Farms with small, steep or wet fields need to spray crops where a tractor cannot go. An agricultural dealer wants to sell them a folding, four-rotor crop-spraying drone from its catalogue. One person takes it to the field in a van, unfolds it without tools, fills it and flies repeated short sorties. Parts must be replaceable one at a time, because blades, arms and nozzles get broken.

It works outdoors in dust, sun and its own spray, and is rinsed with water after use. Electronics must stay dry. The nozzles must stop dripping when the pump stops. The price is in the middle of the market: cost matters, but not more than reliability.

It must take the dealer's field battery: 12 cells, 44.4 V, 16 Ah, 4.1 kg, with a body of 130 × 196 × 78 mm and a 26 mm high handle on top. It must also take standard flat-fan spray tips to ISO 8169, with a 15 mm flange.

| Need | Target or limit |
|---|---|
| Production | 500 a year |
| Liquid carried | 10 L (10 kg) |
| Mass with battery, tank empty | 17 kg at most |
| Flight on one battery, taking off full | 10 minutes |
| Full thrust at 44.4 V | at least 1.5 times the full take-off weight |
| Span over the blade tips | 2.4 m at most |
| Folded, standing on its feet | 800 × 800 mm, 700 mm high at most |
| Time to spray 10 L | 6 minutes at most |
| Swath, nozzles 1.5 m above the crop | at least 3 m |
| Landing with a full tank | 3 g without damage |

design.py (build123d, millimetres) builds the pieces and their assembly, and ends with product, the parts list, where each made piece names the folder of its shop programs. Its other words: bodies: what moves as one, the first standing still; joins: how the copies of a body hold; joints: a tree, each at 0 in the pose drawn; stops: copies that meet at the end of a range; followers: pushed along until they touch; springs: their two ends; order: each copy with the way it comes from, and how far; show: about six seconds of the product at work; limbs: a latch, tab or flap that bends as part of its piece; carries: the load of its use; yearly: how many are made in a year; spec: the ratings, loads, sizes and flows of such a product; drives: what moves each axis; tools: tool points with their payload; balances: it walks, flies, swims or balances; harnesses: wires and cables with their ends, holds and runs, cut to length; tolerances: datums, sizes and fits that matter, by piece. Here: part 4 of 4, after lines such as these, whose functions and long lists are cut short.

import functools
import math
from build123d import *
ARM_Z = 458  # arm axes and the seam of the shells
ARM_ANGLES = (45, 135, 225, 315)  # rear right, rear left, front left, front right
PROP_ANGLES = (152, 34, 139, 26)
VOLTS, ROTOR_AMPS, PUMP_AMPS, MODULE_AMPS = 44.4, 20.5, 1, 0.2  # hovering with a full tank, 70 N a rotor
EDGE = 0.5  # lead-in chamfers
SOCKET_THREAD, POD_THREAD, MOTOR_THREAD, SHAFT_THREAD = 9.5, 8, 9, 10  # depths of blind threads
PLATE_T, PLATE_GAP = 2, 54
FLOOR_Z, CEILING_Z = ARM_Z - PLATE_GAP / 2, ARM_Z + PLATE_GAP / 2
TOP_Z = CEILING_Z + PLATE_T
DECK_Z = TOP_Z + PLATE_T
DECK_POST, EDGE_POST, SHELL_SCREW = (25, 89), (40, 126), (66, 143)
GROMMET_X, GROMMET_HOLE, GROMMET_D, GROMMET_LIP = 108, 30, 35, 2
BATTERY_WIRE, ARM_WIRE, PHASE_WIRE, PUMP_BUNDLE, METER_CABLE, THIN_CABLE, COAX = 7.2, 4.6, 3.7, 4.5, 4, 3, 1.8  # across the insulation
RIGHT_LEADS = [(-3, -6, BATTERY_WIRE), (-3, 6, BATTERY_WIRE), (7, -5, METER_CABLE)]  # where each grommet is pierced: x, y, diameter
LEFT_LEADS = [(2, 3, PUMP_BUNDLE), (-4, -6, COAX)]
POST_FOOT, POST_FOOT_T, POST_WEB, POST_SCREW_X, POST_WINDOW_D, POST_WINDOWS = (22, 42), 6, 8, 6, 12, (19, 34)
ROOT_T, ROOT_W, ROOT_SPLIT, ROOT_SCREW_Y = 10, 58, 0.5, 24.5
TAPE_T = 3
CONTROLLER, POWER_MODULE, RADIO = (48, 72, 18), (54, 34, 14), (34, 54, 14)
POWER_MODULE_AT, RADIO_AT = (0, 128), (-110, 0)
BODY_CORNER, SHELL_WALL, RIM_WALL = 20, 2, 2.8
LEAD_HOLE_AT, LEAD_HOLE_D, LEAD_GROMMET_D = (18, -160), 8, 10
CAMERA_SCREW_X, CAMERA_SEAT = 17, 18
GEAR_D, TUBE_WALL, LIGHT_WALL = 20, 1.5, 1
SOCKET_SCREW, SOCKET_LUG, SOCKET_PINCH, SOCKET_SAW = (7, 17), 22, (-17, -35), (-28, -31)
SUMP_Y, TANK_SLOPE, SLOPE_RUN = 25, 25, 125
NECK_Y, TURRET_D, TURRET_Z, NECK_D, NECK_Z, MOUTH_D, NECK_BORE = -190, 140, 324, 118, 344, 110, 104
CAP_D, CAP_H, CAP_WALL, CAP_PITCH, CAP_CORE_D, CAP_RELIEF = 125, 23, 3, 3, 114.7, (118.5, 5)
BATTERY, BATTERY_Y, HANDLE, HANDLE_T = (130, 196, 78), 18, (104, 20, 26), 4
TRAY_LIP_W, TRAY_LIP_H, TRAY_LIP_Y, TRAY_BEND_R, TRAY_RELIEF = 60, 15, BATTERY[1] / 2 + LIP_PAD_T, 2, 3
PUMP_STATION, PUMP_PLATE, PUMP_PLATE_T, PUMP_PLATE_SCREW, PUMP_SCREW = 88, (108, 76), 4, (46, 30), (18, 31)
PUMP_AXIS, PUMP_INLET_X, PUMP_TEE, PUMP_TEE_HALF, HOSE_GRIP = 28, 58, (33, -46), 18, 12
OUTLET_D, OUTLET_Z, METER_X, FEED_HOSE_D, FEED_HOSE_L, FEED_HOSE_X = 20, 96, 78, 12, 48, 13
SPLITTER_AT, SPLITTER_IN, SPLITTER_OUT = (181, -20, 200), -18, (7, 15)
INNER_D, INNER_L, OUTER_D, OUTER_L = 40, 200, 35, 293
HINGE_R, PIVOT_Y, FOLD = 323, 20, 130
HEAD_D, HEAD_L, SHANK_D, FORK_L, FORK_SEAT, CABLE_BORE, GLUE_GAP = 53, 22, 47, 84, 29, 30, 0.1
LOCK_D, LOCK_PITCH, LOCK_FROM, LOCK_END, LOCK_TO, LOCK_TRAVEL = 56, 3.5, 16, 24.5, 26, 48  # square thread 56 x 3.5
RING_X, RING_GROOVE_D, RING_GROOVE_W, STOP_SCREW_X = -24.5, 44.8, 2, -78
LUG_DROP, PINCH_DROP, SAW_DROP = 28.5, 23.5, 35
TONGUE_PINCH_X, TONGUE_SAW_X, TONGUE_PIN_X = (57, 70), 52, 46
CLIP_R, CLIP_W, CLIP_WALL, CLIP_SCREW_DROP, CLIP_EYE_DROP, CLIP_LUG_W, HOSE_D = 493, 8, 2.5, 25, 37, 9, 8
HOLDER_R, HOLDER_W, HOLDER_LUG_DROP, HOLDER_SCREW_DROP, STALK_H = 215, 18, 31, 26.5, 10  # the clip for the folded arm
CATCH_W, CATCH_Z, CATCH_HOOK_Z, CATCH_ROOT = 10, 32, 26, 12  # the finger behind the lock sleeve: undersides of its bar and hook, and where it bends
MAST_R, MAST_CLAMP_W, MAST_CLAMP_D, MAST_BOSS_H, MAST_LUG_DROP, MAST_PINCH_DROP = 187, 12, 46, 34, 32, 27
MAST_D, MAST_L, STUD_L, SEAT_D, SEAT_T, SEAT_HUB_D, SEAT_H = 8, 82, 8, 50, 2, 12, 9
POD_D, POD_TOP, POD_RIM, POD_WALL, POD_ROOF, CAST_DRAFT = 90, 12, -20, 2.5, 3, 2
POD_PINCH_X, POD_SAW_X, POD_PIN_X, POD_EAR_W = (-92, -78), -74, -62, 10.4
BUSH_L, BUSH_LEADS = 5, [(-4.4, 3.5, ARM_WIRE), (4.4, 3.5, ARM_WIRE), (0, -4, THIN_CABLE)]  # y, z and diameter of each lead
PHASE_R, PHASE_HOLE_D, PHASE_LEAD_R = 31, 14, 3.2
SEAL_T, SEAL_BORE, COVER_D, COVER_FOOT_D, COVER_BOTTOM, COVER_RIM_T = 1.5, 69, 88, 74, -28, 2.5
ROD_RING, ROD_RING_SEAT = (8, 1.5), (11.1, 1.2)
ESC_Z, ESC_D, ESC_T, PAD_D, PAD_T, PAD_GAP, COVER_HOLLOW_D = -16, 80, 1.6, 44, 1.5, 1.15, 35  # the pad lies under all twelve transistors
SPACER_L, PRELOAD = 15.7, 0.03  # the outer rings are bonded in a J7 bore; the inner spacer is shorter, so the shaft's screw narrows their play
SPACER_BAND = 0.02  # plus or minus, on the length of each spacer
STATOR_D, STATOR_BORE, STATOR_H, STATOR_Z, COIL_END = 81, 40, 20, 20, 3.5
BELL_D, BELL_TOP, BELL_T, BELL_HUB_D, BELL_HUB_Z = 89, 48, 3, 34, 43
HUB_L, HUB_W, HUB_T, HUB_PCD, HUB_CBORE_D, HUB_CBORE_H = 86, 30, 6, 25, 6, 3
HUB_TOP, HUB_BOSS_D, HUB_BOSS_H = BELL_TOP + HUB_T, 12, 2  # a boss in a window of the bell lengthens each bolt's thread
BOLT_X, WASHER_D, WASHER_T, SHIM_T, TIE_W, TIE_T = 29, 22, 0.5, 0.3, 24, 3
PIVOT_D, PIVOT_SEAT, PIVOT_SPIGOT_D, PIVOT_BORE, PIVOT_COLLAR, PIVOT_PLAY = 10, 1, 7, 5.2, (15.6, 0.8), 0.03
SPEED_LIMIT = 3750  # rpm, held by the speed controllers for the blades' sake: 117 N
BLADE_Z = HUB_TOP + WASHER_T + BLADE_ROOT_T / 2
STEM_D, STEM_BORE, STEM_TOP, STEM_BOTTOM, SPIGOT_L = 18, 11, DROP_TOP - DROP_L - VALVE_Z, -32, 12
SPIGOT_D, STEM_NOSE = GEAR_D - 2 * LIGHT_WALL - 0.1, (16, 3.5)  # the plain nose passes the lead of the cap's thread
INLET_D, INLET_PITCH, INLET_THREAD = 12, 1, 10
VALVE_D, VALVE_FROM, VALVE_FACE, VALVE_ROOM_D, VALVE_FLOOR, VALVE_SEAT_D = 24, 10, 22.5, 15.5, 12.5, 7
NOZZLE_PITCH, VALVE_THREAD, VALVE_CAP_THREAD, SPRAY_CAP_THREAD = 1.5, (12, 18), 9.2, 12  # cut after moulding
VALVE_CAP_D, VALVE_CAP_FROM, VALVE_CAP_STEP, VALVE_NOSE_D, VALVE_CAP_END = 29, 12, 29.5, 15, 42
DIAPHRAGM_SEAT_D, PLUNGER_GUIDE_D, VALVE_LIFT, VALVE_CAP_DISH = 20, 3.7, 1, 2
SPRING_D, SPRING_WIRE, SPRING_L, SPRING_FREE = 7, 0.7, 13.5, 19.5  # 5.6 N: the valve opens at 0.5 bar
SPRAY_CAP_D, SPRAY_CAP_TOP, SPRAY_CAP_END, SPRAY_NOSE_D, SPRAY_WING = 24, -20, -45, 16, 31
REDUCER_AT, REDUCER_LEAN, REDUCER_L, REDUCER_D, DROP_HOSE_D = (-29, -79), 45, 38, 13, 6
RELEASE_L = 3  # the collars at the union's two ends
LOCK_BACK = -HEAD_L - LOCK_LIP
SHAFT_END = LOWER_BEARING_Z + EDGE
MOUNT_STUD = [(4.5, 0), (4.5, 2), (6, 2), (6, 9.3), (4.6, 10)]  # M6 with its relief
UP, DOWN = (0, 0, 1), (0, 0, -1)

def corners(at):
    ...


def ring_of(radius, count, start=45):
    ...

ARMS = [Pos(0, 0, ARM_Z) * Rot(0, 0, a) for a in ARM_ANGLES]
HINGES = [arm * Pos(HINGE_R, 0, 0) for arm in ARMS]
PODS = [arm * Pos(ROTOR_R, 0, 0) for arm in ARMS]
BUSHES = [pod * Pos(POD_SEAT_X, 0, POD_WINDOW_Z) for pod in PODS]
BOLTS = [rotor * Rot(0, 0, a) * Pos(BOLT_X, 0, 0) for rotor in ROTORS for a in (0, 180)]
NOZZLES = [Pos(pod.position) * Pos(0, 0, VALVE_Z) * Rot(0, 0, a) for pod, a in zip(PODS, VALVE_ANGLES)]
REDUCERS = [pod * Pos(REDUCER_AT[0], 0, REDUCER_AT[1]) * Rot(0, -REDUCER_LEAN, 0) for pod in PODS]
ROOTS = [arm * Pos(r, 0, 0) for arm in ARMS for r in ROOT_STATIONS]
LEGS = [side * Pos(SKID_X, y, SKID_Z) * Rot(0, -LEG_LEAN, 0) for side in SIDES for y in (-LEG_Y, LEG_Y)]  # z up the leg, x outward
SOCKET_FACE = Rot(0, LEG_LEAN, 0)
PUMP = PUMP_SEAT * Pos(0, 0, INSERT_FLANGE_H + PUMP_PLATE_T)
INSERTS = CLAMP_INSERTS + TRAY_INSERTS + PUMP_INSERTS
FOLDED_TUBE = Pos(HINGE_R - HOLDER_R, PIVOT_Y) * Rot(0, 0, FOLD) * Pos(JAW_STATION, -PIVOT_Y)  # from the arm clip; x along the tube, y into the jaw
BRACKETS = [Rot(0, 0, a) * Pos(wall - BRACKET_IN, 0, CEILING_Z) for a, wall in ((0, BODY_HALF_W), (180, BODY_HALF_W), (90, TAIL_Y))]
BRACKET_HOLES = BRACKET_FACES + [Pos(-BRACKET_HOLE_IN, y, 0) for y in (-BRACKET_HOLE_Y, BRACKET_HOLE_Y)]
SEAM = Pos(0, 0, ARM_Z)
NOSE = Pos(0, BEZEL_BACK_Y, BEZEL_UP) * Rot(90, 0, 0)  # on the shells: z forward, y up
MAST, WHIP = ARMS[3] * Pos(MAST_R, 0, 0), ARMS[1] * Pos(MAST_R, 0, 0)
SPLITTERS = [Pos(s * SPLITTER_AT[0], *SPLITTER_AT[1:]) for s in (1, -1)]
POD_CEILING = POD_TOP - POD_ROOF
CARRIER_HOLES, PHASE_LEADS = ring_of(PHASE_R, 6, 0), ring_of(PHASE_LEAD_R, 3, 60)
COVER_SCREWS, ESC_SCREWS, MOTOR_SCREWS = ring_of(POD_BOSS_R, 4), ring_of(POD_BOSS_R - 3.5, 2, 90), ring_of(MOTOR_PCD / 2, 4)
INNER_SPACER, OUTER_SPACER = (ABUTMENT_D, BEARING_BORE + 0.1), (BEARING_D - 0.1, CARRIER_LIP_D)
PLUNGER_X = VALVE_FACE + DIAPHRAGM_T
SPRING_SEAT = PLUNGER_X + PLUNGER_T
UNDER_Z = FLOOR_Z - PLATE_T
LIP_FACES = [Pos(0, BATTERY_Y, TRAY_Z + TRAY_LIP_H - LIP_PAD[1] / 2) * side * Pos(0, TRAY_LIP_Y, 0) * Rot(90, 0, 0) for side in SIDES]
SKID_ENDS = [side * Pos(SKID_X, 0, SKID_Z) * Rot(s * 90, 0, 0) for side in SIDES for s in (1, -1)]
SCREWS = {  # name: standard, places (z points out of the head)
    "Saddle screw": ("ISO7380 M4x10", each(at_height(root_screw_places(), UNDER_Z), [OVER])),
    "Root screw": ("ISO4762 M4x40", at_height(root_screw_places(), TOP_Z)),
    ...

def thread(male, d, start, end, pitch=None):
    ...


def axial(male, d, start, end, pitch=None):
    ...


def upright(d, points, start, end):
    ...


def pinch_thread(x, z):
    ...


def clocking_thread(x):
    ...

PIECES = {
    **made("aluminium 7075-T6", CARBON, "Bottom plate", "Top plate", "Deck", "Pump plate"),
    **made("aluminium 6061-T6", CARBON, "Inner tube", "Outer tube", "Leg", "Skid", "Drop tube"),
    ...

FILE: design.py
THREADS = {
    "Root saddle": upright(4, [(0, ROOT_SCREW_Y), (0, -ROOT_SCREW_Y)], 0, -PLATE_GAP / 2),
    "Leg socket": [pinch_thread(*SOCKET_PINCH)]
    + [thread(False, 4, *((SOCKET_FACE * Pos(x, y, z)).position for z in (0, -SOCKET_THREAD))) for x, y in corners(SOCKET_SCREW)],
    "Leg post": upright(4, [(POST_SCREW_X, 0), (-POST_SCREW_X, 0)], PLATE_GAP, PLATE_GAP - SOCKET_THREAD),
    "Pump plate": upright(4, corners(PUMP_SCREW), 0, PUMP_PLATE_T),
    "Filler neck": [axial(True, NECK_D, NECK_Z, TURRET_Z, CAP_PITCH)],
    "Filler cap": [axial(False, NECK_D, -CAP_RELIEF[1], CAP_WALL - CAP_H, CAP_PITCH)],
    "Hinge fork": [thread(False, 3, (STOP_SCREW_X, 0, s * SHANK_D / 2), (STOP_SCREW_X, 0, s * INNER_D / 2)) for s in (1, -1)],
    "Hinge tongue": [clocking_thread(TONGUE_PIN_X)] + [pinch_thread(x, -PINCH_DROP) for x in TONGUE_PINCH_X],
    "Mast clamp": [pinch_thread(0, -MAST_PINCH_DROP), axial(False, 6, MAST_BOSS_H, INNER_D / 2)],
    "Mast": [axial(True, 6, -2, -STUD_L), axial(True, 6, MAST_L + 2, MAST_L + STUD_L)],
    "Receiver seat": [axial(False, 6, 0, SEAT_H)],
    "Pod housing": [pinch_thread(x, -PINCH_DROP) for x in POD_PINCH_X] + [clocking_thread(POD_PIN_X)]
    + upright(3, COVER_SCREWS, POD_RIM, POD_RIM + POD_THREAD) + upright(3, ESC_SCREWS, ESC_Z + ESC_T, ESC_Z + ESC_T + POD_THREAD),
    "Pod cover": [axial(False, 6, COVER_BOTTOM + ROD_RING_SEAT[1], ESC_Z - PAD_GAP)],
    "Stator carrier": upright(4, MOTOR_SCREWS, POD_TOP, POD_TOP + MOTOR_THREAD),
    "Rotor bell": upright(3, ring_of(HUB_PCD / 2, 4), BELL_TOP, BELL_HUB_Z),
    "Motor shaft": [axial(False, 5, SHAFT_END, SHAFT_END + SHAFT_THREAD)],
    "Propeller hub": upright(5, [(BOLT_X, 0), (-BOLT_X, 0)], HUB_T - PIVOT_SEAT, -HUB_BOSS_H),
    "Rod mount": [axial(True, 6, MOUNT_STUD[2][1], MOUNT_STUD[-1][1])],
    "Nozzle body": [axial(True, STEM_D, STEM_BOTTOM + STEM_NOSE[1], SPRAY_CAP_TOP + 2, NOZZLE_PITCH),
                    thread(True, VALVE_D, *((x, 0, 0) for x in VALVE_THREAD), NOZZLE_PITCH),
                    axial(False, INLET_D, STEM_TOP + SPIGOT_L, STEM_TOP + SPIGOT_L - INLET_THREAD, INLET_PITCH)],
    "Valve cap": [axial(False, VALVE_D, VALVE_CAP_FROM, VALVE_CAP_FROM + VALVE_CAP_THREAD, NOZZLE_PITCH)],
    "Spray cap": [axial(False, STEM_D, SPRAY_CAP_TOP, SPRAY_CAP_TOP - SPRAY_CAP_THREAD, NOZZLE_PITCH)],
}
for piece_name, piece_threads in THREADS.items():
    PIECES[piece_name]["threads"] = piece_threads


def of(name, k, per=1):
    """The copies of a piece that belong to arm, leg or blade k."""
    return [f"{name}-{k * per + i + 1}" for i in range(per)]


def one(name, k):
    return f"{name}-{k + 1}"


def at(place, *point):
    return [round(v, 2) for v in (place * Pos(*point)).position]

def way(place, *vector):
    return [round(v, 5) for v in (place * Pos(*vector)).position - place.position]


def put(copies, direction=None, travel=30, **more):
    step = {"put": [copies] if isinstance(copies, str) else copies, **more}
    return {**step, "from": list(direction), "travel": travel} if direction else step


def drive_in(name, first=0, count=None, travel=15):
    """Steps for screws: those that point the same way go in together."""
    steps = {}
    for k, place in list(enumerate(SCREWS[name][1]))[first:first + count if count else None]:
        steps.setdefault(tuple(way(place, 0, 0, 1)), []).append(one(name, k))
    return [put(copies, direction, travel) for direction, copies in steps.items()]


def blade(j):
    return one("Propeller blade CW" if j // 2 % 2 else "Propeller blade CCW", j // 4 * 2 + j % 2)


FOUR = range(4)
PRESSURE_HOSES = ["Right pressure hose-1", "Left pressure hose-1"]
UNLOCKED = round(-360 * LOCK_TRAVEL / LOCK_PITCH)
BODIES = {"frame": [], "pump rotor": ["Pump rotor-1"], "filler cap": ["Filler cap-1", "Vent-1", "Cap gasket-1"]}
JOINTS, STOPS, DRIVES, SPRINGS, LIMBS, FOLLOWERS = [], [], [], [], [], []
JOINS = [
    ["Controller tape-1", "Deck-1", "glue"], ["Flight controller-1", "Controller tape-1", "glue"],
    ["Module tape-1", "Top plate-1", "glue"], ["Power module-1", "Module tape-1", "glue"],
    ["Module tape-2", "Top plate-1", "glue"], ["Radio-1", "Module tape-2", "glue"],
    ["Satellite receiver-1", "Receiver seat-1", "glue"], ["Mast clamp-1", "Inner tube-4", "clamp"], ["Mast clamp-2", "Inner tube-2", "clamp"],
    ["Filler neck-1", "Tank-1", "weld"], ["Vent-1", "Filler cap-1", "press"], ["Cap gasket-1", "Filler cap-1", "press"],
    ["Sump boss-1", "Tank-1", "weld"], ["Feed hose-1", "Outlet elbow-1", "press"], ["Flow meter-1", "Feed hose-1", "press"],
    *[[hose, fitting, "press"] for k, hose in enumerate(PRESSURE_HOSES) for fitting in ("Pump-1", one("Hose splitter", k))],
    ["Grommet-1", "Bottom plate-1", "press"], ["Pump grommet-1", "Bottom plate-1", "press"], ["Receiver grommet-1", "Lower shell-1", "press"],
    *[[pad, "Battery plate-1", "glue"] for pad in of("Battery pad", 0, 2) + of("Lip pad", 0, 2)],
    ["Battery strap-1", "Battery-1", "tie"], ["Battery strap-2", "Battery-1", "tie"],
    *[[boss, "Tank-1", "weld"] for boss in of("Tank boss", 0, len(INSERTS))],
    *[[nut, one("Canopy bracket", k), "press"] for k in range(len(BRACKETS)) for nut in of("Clinch nut", k, 4)],
    *[[one(half, k), one("Inner tube", k // 2), "clamp"] for k in range(len(ROOTS)) for half in ("Root saddle", "Root cap")],
    *[[dowel, one(half, 2 * k), "press"] for k in FOUR for dowel, half in zip(of("Root dowel", k, 2), ("Root saddle", "Root cap"))]]
for k in FOUR:
    n = k + 1
    BODIES[f"sleeve {n}"] = of("Lock sleeve", k)
    BODIES[f"arm {n}"] = [one(name, k) for name in (
        "Hinge tongue", "Outer tube", "Hose clip", "Clip screw", "Pod housing", "Tip lens", "Speed controller", "Thermal pad", "Pod gasket", "Pod cover",
        "Stator carrier", "Stator", "Outer spacer", "Rod mount", "Rod boot", "Drop tube", "Nozzle body", "Inlet fitting", "Diaphragm", "Tip seal",
        "Valve spring", "Valve cap", "Spray tip", "Spray cap", "Drop hose", "Hose union", "Release collar", "Nozzle clamp", "Cable bush", "Clip nut",
        "Phase bush", "Rod O-ring", "Motor O-ring", "Upper release collar")]
    BODIES[f"plunger {n}"] = of("Valve plunger", k)  # the diaphragm's middle lifts with it
    SPRINGS.append({"copy": one("Valve spring", k), "from": [f"arm {n}", at(NOZZLES[k], SPRING_SEAT + SPRING_L, 0, 0)],
                    "to": [f"plunger {n}", at(NOZZLES[k], SPRING_SEAT, 0, 0)]})
    BODIES[f"arm {n}"] += [copy for name in ("Tongue screw", "Pod screw", "Clocking screw", "Board screw", "Bearing outer ring") for copy in of(name, k, 2)]
    BODIES[f"arm {n}"] += of("Motor screw", k, 4) + of("Cover screw", k, 4)
    BODIES[f"rotor {n}"] = [one(name, k) for name in (
        "Rotor bell", "Magnet ring", "Motor shaft", "Inner spacer", "Shaft retainer", "Shaft screw", "Propeller hub", "Tie plate")]
    BODIES[f"rotor {n}"] += [copy for name in ("Bearing inner ring", "Blade bolt", "Blade sleeve", "Blade shim", "Wave washer") for copy in of(name, k, 2)]
    BODIES[f"rotor {n}"] += of("Blade washer", k, 4) + of("Hub screw", k, 4)
    stowed = {f"rotor {n}": (ARM_ANGLES[k] + 90 - PROP_ANGLES[k] + 180) % 360 - 180, f"blade {n}a": 90, f"blade {n}b": -90}
    JOINTS += [
        # The sleeve is a union nut: it leaves the tongue's thread in three turns, and then slides along the fork
        {"name": f"lock {n}", "type": "screw", "on": "frame", "moves": f"sleeve {n}", "at": at(HINGES[k], 0, 0, 0), "axis": way(ARMS[k], 1, 0, 0),
         "pitch": LOCK_PITCH, "range": [UNLOCKED, 0], "comes_out": True},
        # The sleeve holds the open arm; the arm clip stops and holds the folded one
        {"name": f"fold {n}", "type": "hinge", "on": "frame", "moves": f"arm {n}", "at": at(HINGES[k], 0, PIVOT_Y, 0), "axis": UP, "range": [0, FOLD],
         "after": {f"lock {n}": UNLOCKED, **stowed}, "holds_by": [one("Lock sleeve", k), one("Hinge tongue", k)]},
        {"name": f"rotor {n}", "type": "hinge", "on": f"arm {n}", "moves": f"rotor {n}", "at": at(PODS[k], 0, 0, STATOR_Z), "axis": UP},
        {"name": f"drip valve {n}", "type": "slide", "on": f"arm {n}", "moves": f"plunger {n}", "at": at(NOZZLES[k], PLUNGER_X, 0, 0),
         "axis": way(NOZZLES[k], 1, 0, 0), "range": [0, VALVE_LIFT], "holds_by": "load"}]
    STOPS += [{"joint": f"drip valve {n}", "at": lift, "between": [one("Valve plunger", k), one(stop, k)]} for lift, stop in ((0, "Diaphragm"), (VALVE_LIFT, "Valve cap"))]
    for j, side in ((2 * k, "a"), (2 * k + 1, "b")):
        BODIES[f"blade {n}{side}"] = [blade(j)]
        JOINTS.append({"name": f"blade {n}{side}", "type": "hinge", "on": f"rotor {n}", "moves": f"blade {n}{side}", "at": at(BOLTS[j], 0, 0, BLADE_Z),
                       "axis": UP, "range": [-125, 90] if k % 2 else [-90, 125], "holds_by": [one("Blade washer", 2 * j + 1), blade(j)]})
    STOPS.append({"joint": f"fold {n}", "at": 0, "between": [one("Hinge tongue", k), one("Hinge fork", k)]})
    STOPS.append({"joint": f"fold {n}", "at": FOLD, "between": [one("Outer tube", k), one("Arm clip", k)]})
    for s, side in ((1, "upper"), (-1, "lower")):
        x, y, root = at(FOLDED_TUBE, 0, 0, s * (STALK_H / 2 + EDGE))
        low, high = sorted((root, s * OUTER_D))
        LIMBS.append({"name": f"{side} jaw {n}", "of": one("Arm clip", k), "box": [[x - OUTER_D, y - OUTER_D, low], [x + OUTER_D, y + OUTER_D, high]],
                      "at": at(ARMS[k] * Pos(HOLDER_R, 0) * FOLDED_TUBE, 0, OUTER_D / 2 + EDGE, root), "axis": way(ARMS[k] * FOLDED_TUBE, -s, 0, 0), "range": [0, 5]})
        FOLLOWERS.append({"joint": f"{side} jaw {n}", "between": [f"{side} jaw {n}", one("Outer tube", k)], "toward": -1})
    # Lifted by hand, the catch rides on the sleeve until this is done up again
    LIMBS.append({"name": f"catch {n}", "of": one("Arm clip", k),
                  "box": [[CATCH_ROOT, -CATCH_W, CATCH_HOOK_Z - 1], [HINGE_R + LOCK_BACK - HOLDER_R + 1, CATCH_W, CATCH_Z + CLIP_WALL + 1]],
                  "at": at(ARMS[k] * Pos(HOLDER_R, 0), CATCH_ROOT, 0, CATCH_Z + CLIP_WALL / 2), "axis": way(ARMS[k], 0, -1, 0), "range": [0, 7]})
    FOLLOWERS.append({"joint": f"catch {n}", "between": [f"catch {n}", one("Lock sleeve", k)], "toward": -1})
    DRIVES.append({"joint": f"rotor {n}", "by": [one("Stator", k), one("Magnet ring", k)], "rated": 2.6, "peak": 6, "speed": SPEED_LIMIT * 6})
    JOINS += [[one(a, k), one(b, k), how] for a, b, how in (
        ("Leg socket", "Leg", "clamp"), ("Tank clamp", "Leg", "clamp"), ("Hinge fork", "Inner tube", "glue"), ("Hinge pin", "Hinge fork", "glue"),
        ("Hinge tongue", "Outer tube", "clamp"), ("Pod housing", "Outer tube", "clamp"), ("Hose clip", "Outer tube", "clamp"),
        ("Arm collar", "Inner tube", "press"), ("Tip lens", "Pod housing", "glue"), ("Stator", "Stator carrier", "glue"),
        ("Magnet ring", "Rotor bell", "glue"), ("Motor shaft", "Rotor bell", "press"), ("Rod boot", "Rod mount", "glue"), ("Drop tube", "Rod boot", "glue"),
        ("Thermal pad", "Speed controller", "glue"), ("Cable bush", "Pod housing", "glue"), ("Phase bush", "Pod housing", "glue"),
        ("Nozzle clamp", "Drop tube", "clamp"), ("Drop tube", "Nozzle body", "clamp"), ("Arm clip", "Inner tube", "clamp"),
        ("Drop hose", "Inlet fitting", "press"), ("Drop hose", "Hose union", "press"))]
    JOINS += [[one(name, k), one("Skid", k // 2), "press"] for name in ("Skid sleeve", "Skid plug")]
    JOINS += [[ring, one("Stator carrier", k), "glue"] for ring in of("Bearing outer ring", k, 2)]
    JOINS += [[screw, one(piece, k), "glue"] for name, per, piece in (
        ("Shaft screw", 1, "Motor shaft"), ("Hub screw", 4, "Rotor bell"), ("Blade bolt", 2, "Propeller hub")) for screw in of(name, k, per)]
    JOINS += [[half, one("Leg", k), "clamp"] for half in of("Tee half", k, 2)]
JOINTS += [
    {"name": "pump", "type": "hinge", "on": "frame", "moves": "pump rotor", "at": at(PUMP, 0, 0, PUMP_AXIS), "axis": [1, 0, 0]},
    {"name": "filler", "type": "screw", "on": "frame", "moves": "filler cap", "at": [0, NECK_Y, NECK_Z], "axis": UP, "pitch": CAP_PITCH,
     "range": [0, 2400], "comes_out": True}]
DRIVES.append({"joint": "pump", "by": ["Pump-1", "Pump rotor-1"], "rated": 0.12, "peak": 0.3, "speed": 3000 * 6})


def arm_steps(k):
    """Motor, pod and hinge are built into an arm, which is laid in its saddles."""
    out, back = way(ARMS[k], 1, 0, 0), way(ARMS[k], -1, 0, 0)
    upper, lower = ([one("Bearing outer ring", j), one("Bearing inner ring", j)] for j in (2 * k, 2 * k + 1))
    n = k + 1
    return [
        {"group": f"bell {n}", "steps": [put(one("Rotor bell", k)), put(one("Motor shaft", k), UP, 40), put(one("Magnet ring", k), DOWN, 40)]},
        {"group": f"motor {n}", "steps": [
            put(one("Stator carrier", k)), put(upper, DOWN, 35), put(one("Outer spacer", k), DOWN), put(one("Inner spacer", k), DOWN), put(lower, DOWN),
            put(one("Stator", k), UP), put(f"@bell {n}", UP, 40), put(one("Shaft retainer", k), DOWN), *drive_in("Shaft screw", k, 1),
            put(one("Motor O-ring", k), DOWN)]},
        {"group": f"pod {n}", "steps": [
            put(one("Pod housing", k)), put(one("Tip lens", k), out), put(one("Cable bush", k), back, 60), put(one("Phase bush", k), DOWN, 40),
            put(f"@motor {n}", UP),
            *drive_in("Motor screw", 4 * k, 4, 45), put(one("Speed controller", k), DOWN), *drive_in("Board screw", 2 * k, 2, 25)]},
        {"group": f"boom {n}", "steps": [
            put(one("Hinge fork", k)), put(one("Lock O-ring", k), back, 65), put(one("Hinge tongue", k), out), put(one("Hinge pin", k), UP, 45),
            put(one("Lock sleeve", k), path=[way(ARMS[k], -x, 0, 0) for x in (3 * LOCK_PITCH, 105)], lead=LOCK_PITCH, at=at(HINGES[k], 0, 0, 0)),
            put(one("Inner tube", k), back, 60), *drive_in("Stop screw", 2 * k, 2),
            put(one("Arm clip", k), back, 135), *drive_in("Arm clip screw", k, 1), put(one("Arm clip nut", k), way(ARMS[k], 0, -1, 0), 15),
            *([put(one("Mast clamp", (3 - k) // 2), back, 110)] if k % 2 else []), put(one("Arm collar", k), back, 90),
            put(one("Outer tube", k), out, 50), put(one("Hose clip", k), out, 165), put(f"@pod {n}", out, 55),
            *drive_in("Clocking screw", 2 * k, 2), *drive_in("Tongue screw", 2 * k, 2), *drive_in("Pod screw", 2 * k, 2), *drive_in("Clip screw", k, 1),
            put(one("Clip nut", k), way(ARMS[k], 0, -1, 0), 15)]},
        put(f"@boom {n}", UP, 80)]


def leg_steps(k):
    down = way(LEGS[k], 0, 0, -1)
    return [put(one("Leg", k), down, 40), *drive_in("Leg screw", k, 1), put(one("Tank clamp", k), down, 290)]


def skid_steps(side):
    out, inward, legs = way(LEGS[2 * side], 1, 0, 0), way(LEGS[2 * side], -1, 0, 0), (2 * side, 2 * side + 1)
    return [put([one("Tee half", 2 * k + 1) for k in legs], inward), put(one("Skid", side), out), put([one("Tee half", 2 * k) for k in legs], out),
            *drive_in("Tee screw", 4 * side, 4, 25), put(of("Tee nut", side, 4), inward, 15),
            *drive_in("Skid screw", 2 * side, 2, 35), put(of("Skid nut", side, 2), inward, 15),
            *[put(one(name, k), way(SKID_ENDS[k], 0, 0, 1), travel) for k in legs for name, travel in (("Skid plug", 20), ("Skid sleeve", 180))]]


def rod_steps(k):
    """The pod is closed, and gets its drop rod."""
    side, n = way(NOZZLES[k], 1, 0, 0), k + 1
    return [
        put([one("Thermal pad", k), one("Pod gasket", k)], DOWN), put(one("Pod cover", k), DOWN), *drive_in("Cover screw", 4 * k, 4),
        {"group": f"drop rod {n}", "steps": [
            put(one("Nozzle body", k)), put(one("Inlet fitting", k), UP), *[put(one(name, k), side) for name in ("Diaphragm", "Valve plunger", "Valve spring")],
            put(one("Valve cap", k), side, 35), put(one("Tip seal", k), DOWN), put(one("Spray tip", k), DOWN), put(one("Spray cap", k), DOWN, 40),
            put(one("Drop tube", k), UP), put(one("Nozzle clamp", k), UP, 110), put(one("Drop hose", k), in_place="threaded"),
            put([one(name, k) for name in ("Hose union", "Release collar", "Upper release collar")], way(REDUCERS[k], 0, 0, 1), 20),
            put(one("Rod boot", k), UP)]},
        put(one("Rod O-ring", k), DOWN), put(one("Rod mount", k), DOWN), put(f"@drop rod {n}", DOWN)]


def propeller_steps(k):
    washers = of("Blade washer", k, 4)
    return [put(one("Propeller hub", k), UP), *drive_in("Hub screw", 4 * k, 4), put(washers[::2], UP), put([blade(2 * k), blade(2 * k + 1)], UP),
            put(washers[1::2], UP), *[put(of(name, k, 2), UP) for name in ("Blade shim", "Blade sleeve", "Wave washer")],
            put(one("Tie plate", k), UP), *drive_in("Blade bolt", 2 * k, 2, 30)]


ORDER = [
    put("Bottom plate-1"), put(["Grommet-1", "Pump grommet-1"], UP),
    put(of("Root saddle", 0, 8), UP), put(of("Root dowel", 0, 8)[::2], UP), *drive_in("Saddle screw"),
    put(of("Standoff", 0, 8) + of("Board post", 0, 4), UP), *drive_in("Standoff screw", 0, 8), *drive_in("Post screw", 0, 4),
    put(of("Leg socket", 0, 4), DOWN), put(of("Leg post", 0, 4), UP), *drive_in("Socket screw", travel=20),
    {"group": "nose", "steps": [put("Nose bezel-1"), put(["Camera-1", "Head lamp-1", "Head lamp-2"], (0, 1, 0), 40), *drive_in("Camera screw", travel=30)]},
    {"group": "belly", "steps": [put("Lower shell-1"), put("Receiver grommet-1", UP), put("@nose", UP, 40), *drive_in("Bezel screw")]},
    put("@belly", UP, 70), *drive_in("Shell screw"), put("Distribution board-1", UP, 60), *drive_in("Post screw", 4, 4),
    *[step for k in FOUR for step in leg_steps(k)],
    {"group": "tank", "steps": [
        put("Tank-1"), *[put([one("Tank boss", k), one("Tank insert", k)], way(place, *UP), 15) for k, place in enumerate(INSERTS)],
        put("Sump boss-1", DOWN), put("Outlet seal-1", DOWN), put(["Outlet elbow-1", "Strainer-1"], DOWN, 50),
        put("Filler neck-1", UP), put("Feed hose-1", (1, 0, 0), 20), put("Flow meter-1", (1, 0, 0), 20),
        put("Battery plate-1", UP, 100), *drive_in("Tray screw"), put(of("Battery pad", 0, 2), UP, 100),
        *[put(one("Lip pad", k), path=[way(face, 0, 0, 10), [0, 0, 100]]) for k, face in enumerate(LIP_FACES)],
        put("Pump plate-1", way(PUMP, 0, 0, 1)), *drive_in("Pump plate screw"), put(["Pump-1", "Pump rotor-1"], way(PUMP, 0, 0, 1)), *drive_in("Pump screw")]},
    put("@tank", DOWN, 330), *drive_in("Tank foot screw"), *drive_in("Tank screw", travel=45), *skid_steps(0), *skid_steps(1),
    *[step for k in FOUR for step in arm_steps(k)], put(of("Root cap", 0, 8), UP), put(of("Root dowel", 0, 8)[1::2], UP),
    *[{"group": f"bracket {k + 1}", "steps": [put(one("Canopy bracket", k)), *[
        put(nut, way(bracket * face, *DOWN), 4) for nut, face in zip(of("Clinch nut", k, 4), BRACKET_HOLES)]]} for k, bracket in enumerate(BRACKETS)],
    {"group": "top", "steps": [put("Top plate-1"), *[put(f"@bracket {k + 1}", DOWN) for k in range(len(BRACKETS))], *drive_in("Bracket screw")]},
    put("@top", UP, 40), *drive_in("Root screw", travel=45), *drive_in("Leg post screw"), *drive_in("Standoff screw", 8, 4),
    put(of("Module tape", 0, 2), UP), put(["Power module-1", "Radio-1"], UP), put("Deck-1", UP), *drive_in("Deck screw"),
    put("Controller tape-1", UP), put("Flight controller-1", UP), *drive_in("Mast screw"), put("Whip antenna-1", UP),
    put("Mast-1", UP), put("Receiver seat-1", UP), put("Satellite receiver-1", UP),
    put("Canopy-1", path=[[0, 0, 62], [240, 240, 0]]), *drive_in("Canopy screw"),
    *[step for k in FOUR for step in rod_steps(k)], put(PRESSURE_HOSES, in_place="threaded"), put(of("Hose splitter", 0, 2), UP, 20),
    *[step for k in FOUR for step in propeller_steps(k)],
    {"group": "lid", "steps": [put("Filler cap-1"), put("Vent-1", UP), put("Cap gasket-1", DOWN)]}, put("@lid", path=[[0, 0, 30], [0, -160, 0]]),
    put("Battery-1", path=[[0, 0, TRAY_LIP_H], [0, 260, 0]]), put(of("Battery strap", 0, 2), in_place="threaded")]


# ================================================================ wiring and hoses, for the most part
# 44.4 V  battery, fused: 83 A hovering and 180 A for seconds, by the battery lead to the distribution board; from there
#         20.5 A, 45 A for seconds, to each speed controller (XT60), which drives its motor by three phase leads
#         and reads the rotor from their currents, measured both ways about 1.65 V,
#         1 A to the pump and 0.2 A to the power module (XT30, a 5 A fuse each)
# 12 V and 3.3 V  on each speed controller, for gate drivers, processor and tip lamp
# 5 V     power module, 3 A: flight controller, and through it satellite receiver, flow meter, radio and camera
# The flight controller gives the pump a PWM throttle, and each speed controller one through an optocoupler, so that no motor current returns by it.
# The transmitter's stop switch takes these away; the battery plug is the main switch.
def plug(on, by, place, point, out, row=None, **more):
    return {"on": on, "by": by, "at": at(place, *point), "out": way(place, *out), **({"row": way(place, *row)} if row else {}), **more}


def tie(copy, place, *point):
    return {"tie": copy, "at": at(place, *point), "along": way(place, *UP)}


def grommet(side, lead, **more):
    """The right (1) or left (-1) grommet of the floor grips a lead."""
    return {"by": "Grommet-1" if side > 0 else "Pump grommet-1", "at": [side * GROMMET_X + lead[0], lead[1], UNDER_Z + PLATE_T / 2], "along": UP, **more}


def harness(name, after, a, b, via, holds=None, cover=None, **content):
    run = ["a", *via, "b"]
    return {"name": name, "after": after, "ends": {"a": a, "b": b}, "holds": holds or {}, "runs": [{"via": run, "cover": cover} if cover else run], **content}


def pin_to_pin(size, *nets):
    return [[net, f"a.{k + 1}", f"b.{k + 1}", f"{size} {colour}", amps] for k, (net, colour, amps) in enumerate(nets)]


def cable(kind, d, *nets):
    cores = [[net, str(k + 1), str(k + 1), colour, amps] for k, (net, colour, amps) in enumerate(nets)]
    return [{"kind": kind, "d": d, "from": "a", "to": "b", **({"cores": cores} if cores else {})}]


def port(pins, x, y, **more):
    """A socket in one of the flight controller's sides."""
    out = (math.copysign(1, x), 0, 0) if abs(x) == FC_X else (0, math.copysign(1, y), 0)
    return plug("Flight controller-1", f"JST GH {pins}", WORLD, (x, y, DECK_Z + TAPE_T + CONTROLLER[2] / 2), out, (out[1], out[0], 0),
                after="Flight controller-1", keyed="labelled", **more)


WORLD, EAST, NORTH, SOUTH = Location(), (1, 0, 0), (0, 1, 0), (0, -1, 0)
FC_X, FC_Y = CONTROLLER[0] / 2, CONTROLLER[1] / 2
MODULE_SEAT, RADIO_SEAT = (Pos(*xy, TOP_Z + TAPE_T + RADIO[2] / 2) for xy in (POWER_MODULE_AT, RADIO_AT))
LEAD_TIE, HOSE_TIE = 332, 320  # up the legs
HOSE = cable("clear PU hose 8x5", HOSE_D)
PDB = "Distribution board-1"
BATTERY_AMPS = 4 * ROTOR_AMPS + PUMP_AMPS + MODULE_AMPS
HARNESSES = [
    {"name": "Battery lead", "after": "Shell screw-4",  # it is soldered to the preheated board before this goes on its posts
     "ends": {"plus": {"board": PDB, "ref": "J1"}, "minus": {"board": PDB, "ref": "J8"},
              "pack": plug("Battery-1", "AS150", WORLD, (30, BATTERY_Y + BATTERY[1] / 2, 262), NORTH, UP, after="Battery-1", fitted_in_place=True)},
     "holds": {"red": grommet(1, RIGHT_LEADS[0], after=PDB), "black": grommet(1, RIGHT_LEADS[1], after=PDB),
               "fork": {"at": [112, 2, 394], "along": [0.4, 0.2, -0.9]}, "leg": {**tie("Leg-2", LEGS[1], 0, -18, LEAD_TIE), "after": "Tank screw-4"}},
     "runs": [["plus", 130, [60, -7, 474], "red", 38, "fork"], ["minus", 130, [60, 7, 474], "black", 39, "fork"],
              {"via": ["fork", 96, [138, 20, 368], "leg", 400, [179, 24, 278], [172, 62, 236], [160, 126, 245], [110, 180, 255], [50, 180, 262], "pack"],
               "cover": "braid"}],
     "wires": [["VBAT", "plus.1", "pack.1", "AWG6 silicone red", BATTERY_AMPS], ["GND", "minus.1", "pack.2", "AWG6 silicone black", BATTERY_AMPS]]},
    harness("Module lead", "Power module-1", {"board": PDB, "ref": "J6"}, plug("Power module-1", "lead", MODULE_SEAT, (7, -POWER_MODULE[1] / 2, 0), SOUTH, EAST),
            [106, [2, 38, 480], [6, 66, 486], [7, 88, 497]], wires=pin_to_pin("AWG20 silicone", ("GND", "black", MODULE_AMPS), ("VMOD", "red", MODULE_AMPS))),
    harness("Controller supply", "Flight controller-1", plug("Power module-1", "lead", MODULE_SEAT, (-8, -POWER_MODULE[1] / 2, 0), SOUTH, EAST), port(5, -4, FC_Y), [74],
            cover="sleeve", wires=pin_to_pin("AWG26", ("+5V", "red", 0.7), ("+5V", "red", 0.7), ("VSENSE", "yellow", 0.01), ("GND", "black", 0.7), ("GND", "black", 0.7))),
    harness("Radio lead", "Flight controller-1", plug("Radio-1", "JST GH 4", RADIO_SEAT, (RADIO[0] / 2, 18, 0), EAST, NORTH), port(4, -FC_X, 18), [68],
            wires=pin_to_pin("AWG26", ("+5V", "red", 0.8), ("TX", "yellow", 0.01), ("RX", "white", 0.01), ("GND", "black", 0.8))),
    harness("Camera lead", "Radio-1", plug("Camera-1", "lead", SEAM * NOSE, (0, 0, CAMERA_SEAT - 8), DOWN, EAST),
            plug("Radio-1", "JST GH 4", RADIO_SEAT, (0, -RADIO[1] / 2, 0), SOUTH, EAST), [128, [-4, -164, 478], [-10, -159, 496], [-28, -141, 500], "tape", 98],
            {"tape": {"by": "tape", "on": "Top plate-1", "at": [-70, -108, TOP_Z + 2], "along": [-0.7, 0.7, 0]}}, "twisted",
            wires=pin_to_pin("AWG28", ("+5V", "red", 0.4), ("D+", "green", 0.01), ("D-", "white", 0.01), ("GND", "black", 0.4))),
    harness("Aerial lead", "Whip antenna-1", plug("Whip antenna-1", "lead", WHIP, (0, 5, MAST_BOSS_H + 5), NORTH),
            plug("Radio-1", "SMA", RADIO_SEAT, (RADIO[0] / 2, -18, 0), EAST, fitted_in_place=True),
            [225, at(WHIP, 0, 30, 15), at(WHIP, 0, 38, -25), [-156, 60, 414], [-135, 5, 408], "floor", 125, [-90, -14, 466], [-56, -18, DECK_Z - 3]],
            {"floor": grommet(-1, LEFT_LEADS[1])}, cables=cable("coax", COAX)),
    harness("Receiver lead", "Satellite receiver-1", plug("Satellite receiver-1", "lead", MAST, (-20, 20, MAST_BOSS_H + MAST_L + SEAT_H), DOWN),
            port(4, 3, -FC_Y, fitted_in_place=True),
            [70, "mast", 200, at(MAST, 0, -30, 0), [88, -168, 425], [45, -164, 412], "floor", 160, [10, -135, 456], [3, -68, 486]],
            {"mast": tie("Mast-1", MAST, -4.2, -4.2, MAST_BOSS_H + 35),
             "floor": {"by": "Receiver grommet-1", "at": [*LEAD_HOLE_AT, FLOOR_Z + SHELL_WALL / 2], "along": UP}},
            cables=cable("4x0.08 cable", THIN_CABLE, ("+5V", "red", 0.1), ("CANH", "yellow", 0.01), ("CANL", "green", 0.01), ("GND", "black", 0.1))),
    harness("Meter lead", "Power module-1", plug("Flow meter-1", "lead", WORLD, (METER_X + 3, 0, OUTLET_Z + 21), (0.7, 0, 0.7)),
            port(3, FC_X, -16, fitted_in_place=True),
            [280, [122, 0, 142], [158, 0, 190], [166, -6, 250], "leg", 128, "floor", 128, [85, -18, 468], [56, -16, DECK_Z]],
            {"leg": tie("Leg-1", LEGS[0], -4, 12, LEAD_TIE), "floor": grommet(1, RIGHT_LEADS[2])},
            cables=cable("3x0.14 cable", METER_CABLE, ("+5V", "red", 0.02), ("FLOW", "yellow", 0.01), ("GND", "black", 0.02))),
    {"name": "Pump lead", "after": "Power module-1",
     "ends": {"pump": plug("Pump-1", "lead", PUMP, (-6, -16, 8), SOUTH, EAST), "power": {"board": PDB, "ref": "J7", "fitted_in_place": True},
              "throttle": port(2, -FC_X, 0, fitted_in_place=True)},
     "holds": {"leg": tie("Leg-3", LEGS[2], 0, 13, LEAD_TIE), "floor": grommet(-1, LEFT_LEADS[0]), "fork": {"at": [-88, 2, 466], "along": [0.8, 0, 0.6]},
               "tape": {"by": "tape", "on": "Tank-1", "at": [-92, SUMP_Y + SLOPE_RUN + 2.5, 207], "along": [-0.94, 0, 0.34]}},
     "runs": [{"via": ["pump", 115, [-35, 156, 176], "tape", 275, [-158, 114, 232], [-168, 62, 238], [-172, 28, 275], "leg", 132, "floor", 46, "fork"],
               "cover": "braid"},
              ["fork", 88, [-42, 3, 480], "power"], ["fork", 78, [-58, 0, DECK_Z], "throttle"]],
     "wires": [["GND", "power.1", "pump.1", "AWG20 silicone black", PUMP_AMPS], ["VPUMP", "power.2", "pump.2", "AWG20 silicone red", PUMP_AMPS],
               ["PUMP", "throttle.1", "pump.3", "AWG26 white", 0.01], ["GND", "throttle.2", "pump.4", "AWG26 black", 0.01]]},
    harness("Suction hose", "Hose splitter-2", plug("Flow meter-1", "fitting", WORLD, (METER_X + 27, 0, OUTLET_Z), EAST),
            plug("Pump-1", "fitting", PUMP, (PUMP_INLET_X, 0, PUMP_AXIS), EAST), [215, [150, 60, 108]], cables=HOSE)]
for k in FOUR:
    n, leg, controller = k + 1, (k + 1) % 4, one("Speed controller", k)
    sx, sy = (math.copysign(1, v) for v in way(ARMS[k], *EAST)[:2])
    soldered = of("Motor screw", k, 4)[-1]  # the leads go on before the controller is lifted into the pod
    red, black, signal = ({"by": one("Cable bush", k), "at": at(BUSHES[k], BUSH_L / 2, y, z), "along": way(ARMS[k], *EAST), "after": controller}
                          for y, z, _ in BUSH_LEADS)
    stubs = {str(pin + 1): at(PODS[k], PHASE_R + x, y, POD_CEILING) for pin, (x, y) in enumerate(PHASE_LEADS)}
    HARNESSES += [
        harness(f"Phase leads {n}", soldered, plug(one("Stator", k), "lead", PODS[k], (PHASE_R, 0, POD_CEILING), DOWN, SOUTH, pins=stubs),
                {"board": controller, "ref": "J2"}, [92, *(at(PODS[k], *p) for p in ((24, 9, 1), (12, 19, -1), (3, 9, -3), (16, 0, -3)))],
                wires=pin_to_pin("AWG14 silicone", ("U", "blue", 22), ("V", "yellow", 22), ("W", "orange", 22))),
        {"name": f"Arm lead {n}", "after": soldered,
         "ends": {"plug": {"board": PDB, "ref": f"J{k + 2}", "keyed": "faces its own arm", "after": f"@boom {n}"},
                  "plus": {"board": controller, "ref": "J1"}, "minus": {"board": controller, "ref": "J4"}},
         "holds": {"fork": {"at": at(BUSHES[k], -35, 0, 8), "along": way(ARMS[k], *EAST)}, "red": red, "black": black},
         "runs": [{"via": ["plug", 596, at(ARMS[k], 120, 0, -9), at(HINGES[k], 0, 0, 3), "fork"], "cover": "braid"},
                  ["fork", 38, "red", 31, "plus"], ["fork", 38, "black", 31, "minus"]],
         "wires": [["VBAT", "plug.2", "plus.1", "AWG12 silicone red", ROTOR_AMPS], ["GND", "plug.1", "minus.1", "AWG12 silicone black", ROTOR_AMPS]]},
        {"name": f"Throttle lead {n}", "after": soldered, "ends": {"a": port(2, 17 * sx, FC_Y * sy), "b": {"board": controller, "ref": "J3"}},
         "holds": {"bush": signal, "post": {**tie(one("Standoff", k), WORLD, sx * DECK_POST[0], sy * (DECK_POST[1] - 4.5), ARM_Z + 4), "after": f"@boom {n}"}},
         "runs": [{"via": ["a", 76, [19 * sx, 66 * sy, DECK_Z], "post", 662, [36 * sx, 72 * sy, 448], [58 * sx, 62 * sy, 462], at(ARMS[k], 115, 0, 9),
                           at(HINGES[k], 0, 0, -7), "bush"], "cover": "sleeve"}, ["bush", 17, "b"]],
         "wires": pin_to_pin("AWG26 silicone", ("PWM", "white", 0.01), ("RETURN", "black", 0.01))},
        harness(f"Arm hose {n}", "Hose splitter-2",
                plug(one("Hose splitter", sx < 0), "fitting", SPLITTERS[sx < 0], (0, SPLITTER_OUT[0] * sy, SPLITTER_OUT[1]), UP),
                plug(one("Hose union", k), "fitting", REDUCERS[k], (0, 0, REDUCER_L - RELEASE_L), UP),
                [136 + 8 * sy, [190 * sx, 30 * sy, 275], "leg", 420, at(HINGES[k], 0, 0, -55), "clip", 163],
                {"leg": tie(one("Leg", leg), LEGS[leg], (GEAR_D + HOSE_D + 1) / 2, 0, HOSE_TIE),
                 "clip": {"by": one("Hose clip", k), "at": at(ARMS[k], CLIP_R, 0, -CLIP_EYE_DROP), "along": way(ARMS[k], *EAST)}}, cables=HOSE)]

TOLERANCES = {name: {"datums": [[sum(ring) / 4, 0, 0]], "features": [{"at": [sum(ring) / 4, 0, length], "place": SPACER_BAND}]}
              for name, ring, length in (("Inner spacer", INNER_SPACER, SPACER_L - PRELOAD), ("Outer spacer", OUTER_SPACER, SPACER_L))}
SPIN = {f"rotor {k + 1}": -1 if k % 2 else 1 for k in FOUR}
STOWED = {name: value for joint in JOINTS for name, value in joint.get("after", {}).items()}
product = {
    "name": "Four-rotor 10 L crop-spraying drone",
    "yearly": 500,
    "pieces": PIECES,
    "bodies": BODIES,
    "joins": JOINS,
    "joints": JOINTS,
    "stops": STOPS,
    "limbs": LIMBS,
    "followers": FOLLOWERS,
    "drives": DRIVES,
    "springs": SPRINGS,
    "tolerances": TOLERANCES,
    "tools": [{"on": "Tank-1", "at": [0, -65, 220], "payload_kg": 10}],
    "balances": True,
    "harnesses": HARNESSES,
    "order": ORDER,
    "carries": [{"on": ["Tank-1"], "newtons": 100}],
    "show": [
        {"light": True, "seconds": 0.4},
        {"move": {f"drip valve {k + 1}": VALVE_LIFT for k in FOUR}, "seconds": 0.1},
        {"move": {**{name: 1800 * s for name, s in SPIN.items()}, "pump": 1800}, "seconds": 3, "steady": True},
        {"move": {f"drip valve {k + 1}": 0 for k in FOUR}, "seconds": 0.1},
        {"move": {name: value + 1800 * SPIN.get(name, 0) for name, value in STOWED.items()}, "seconds": 1.2},
        {"move": {f"fold {k + 1}": FOLD for k in FOUR}, "seconds": 1.8}],
    "spec": {"grams": 19100, "volts": VOLTS, "watts": 3700, "run_hours": 0.17,
             "flows": [{"of": "water", "bar": 0.02, "in": [0, NECK_Y, TURRET_Z], "out": [METER_X + 24, 0, OUTLET_Z]}],
             "loads": [{"on": one("Pod housing", k), "newtons": 150, "way": UP, "at": at(PODS[k], 0, 0, POD_TOP)} for k in FOUR]},
}
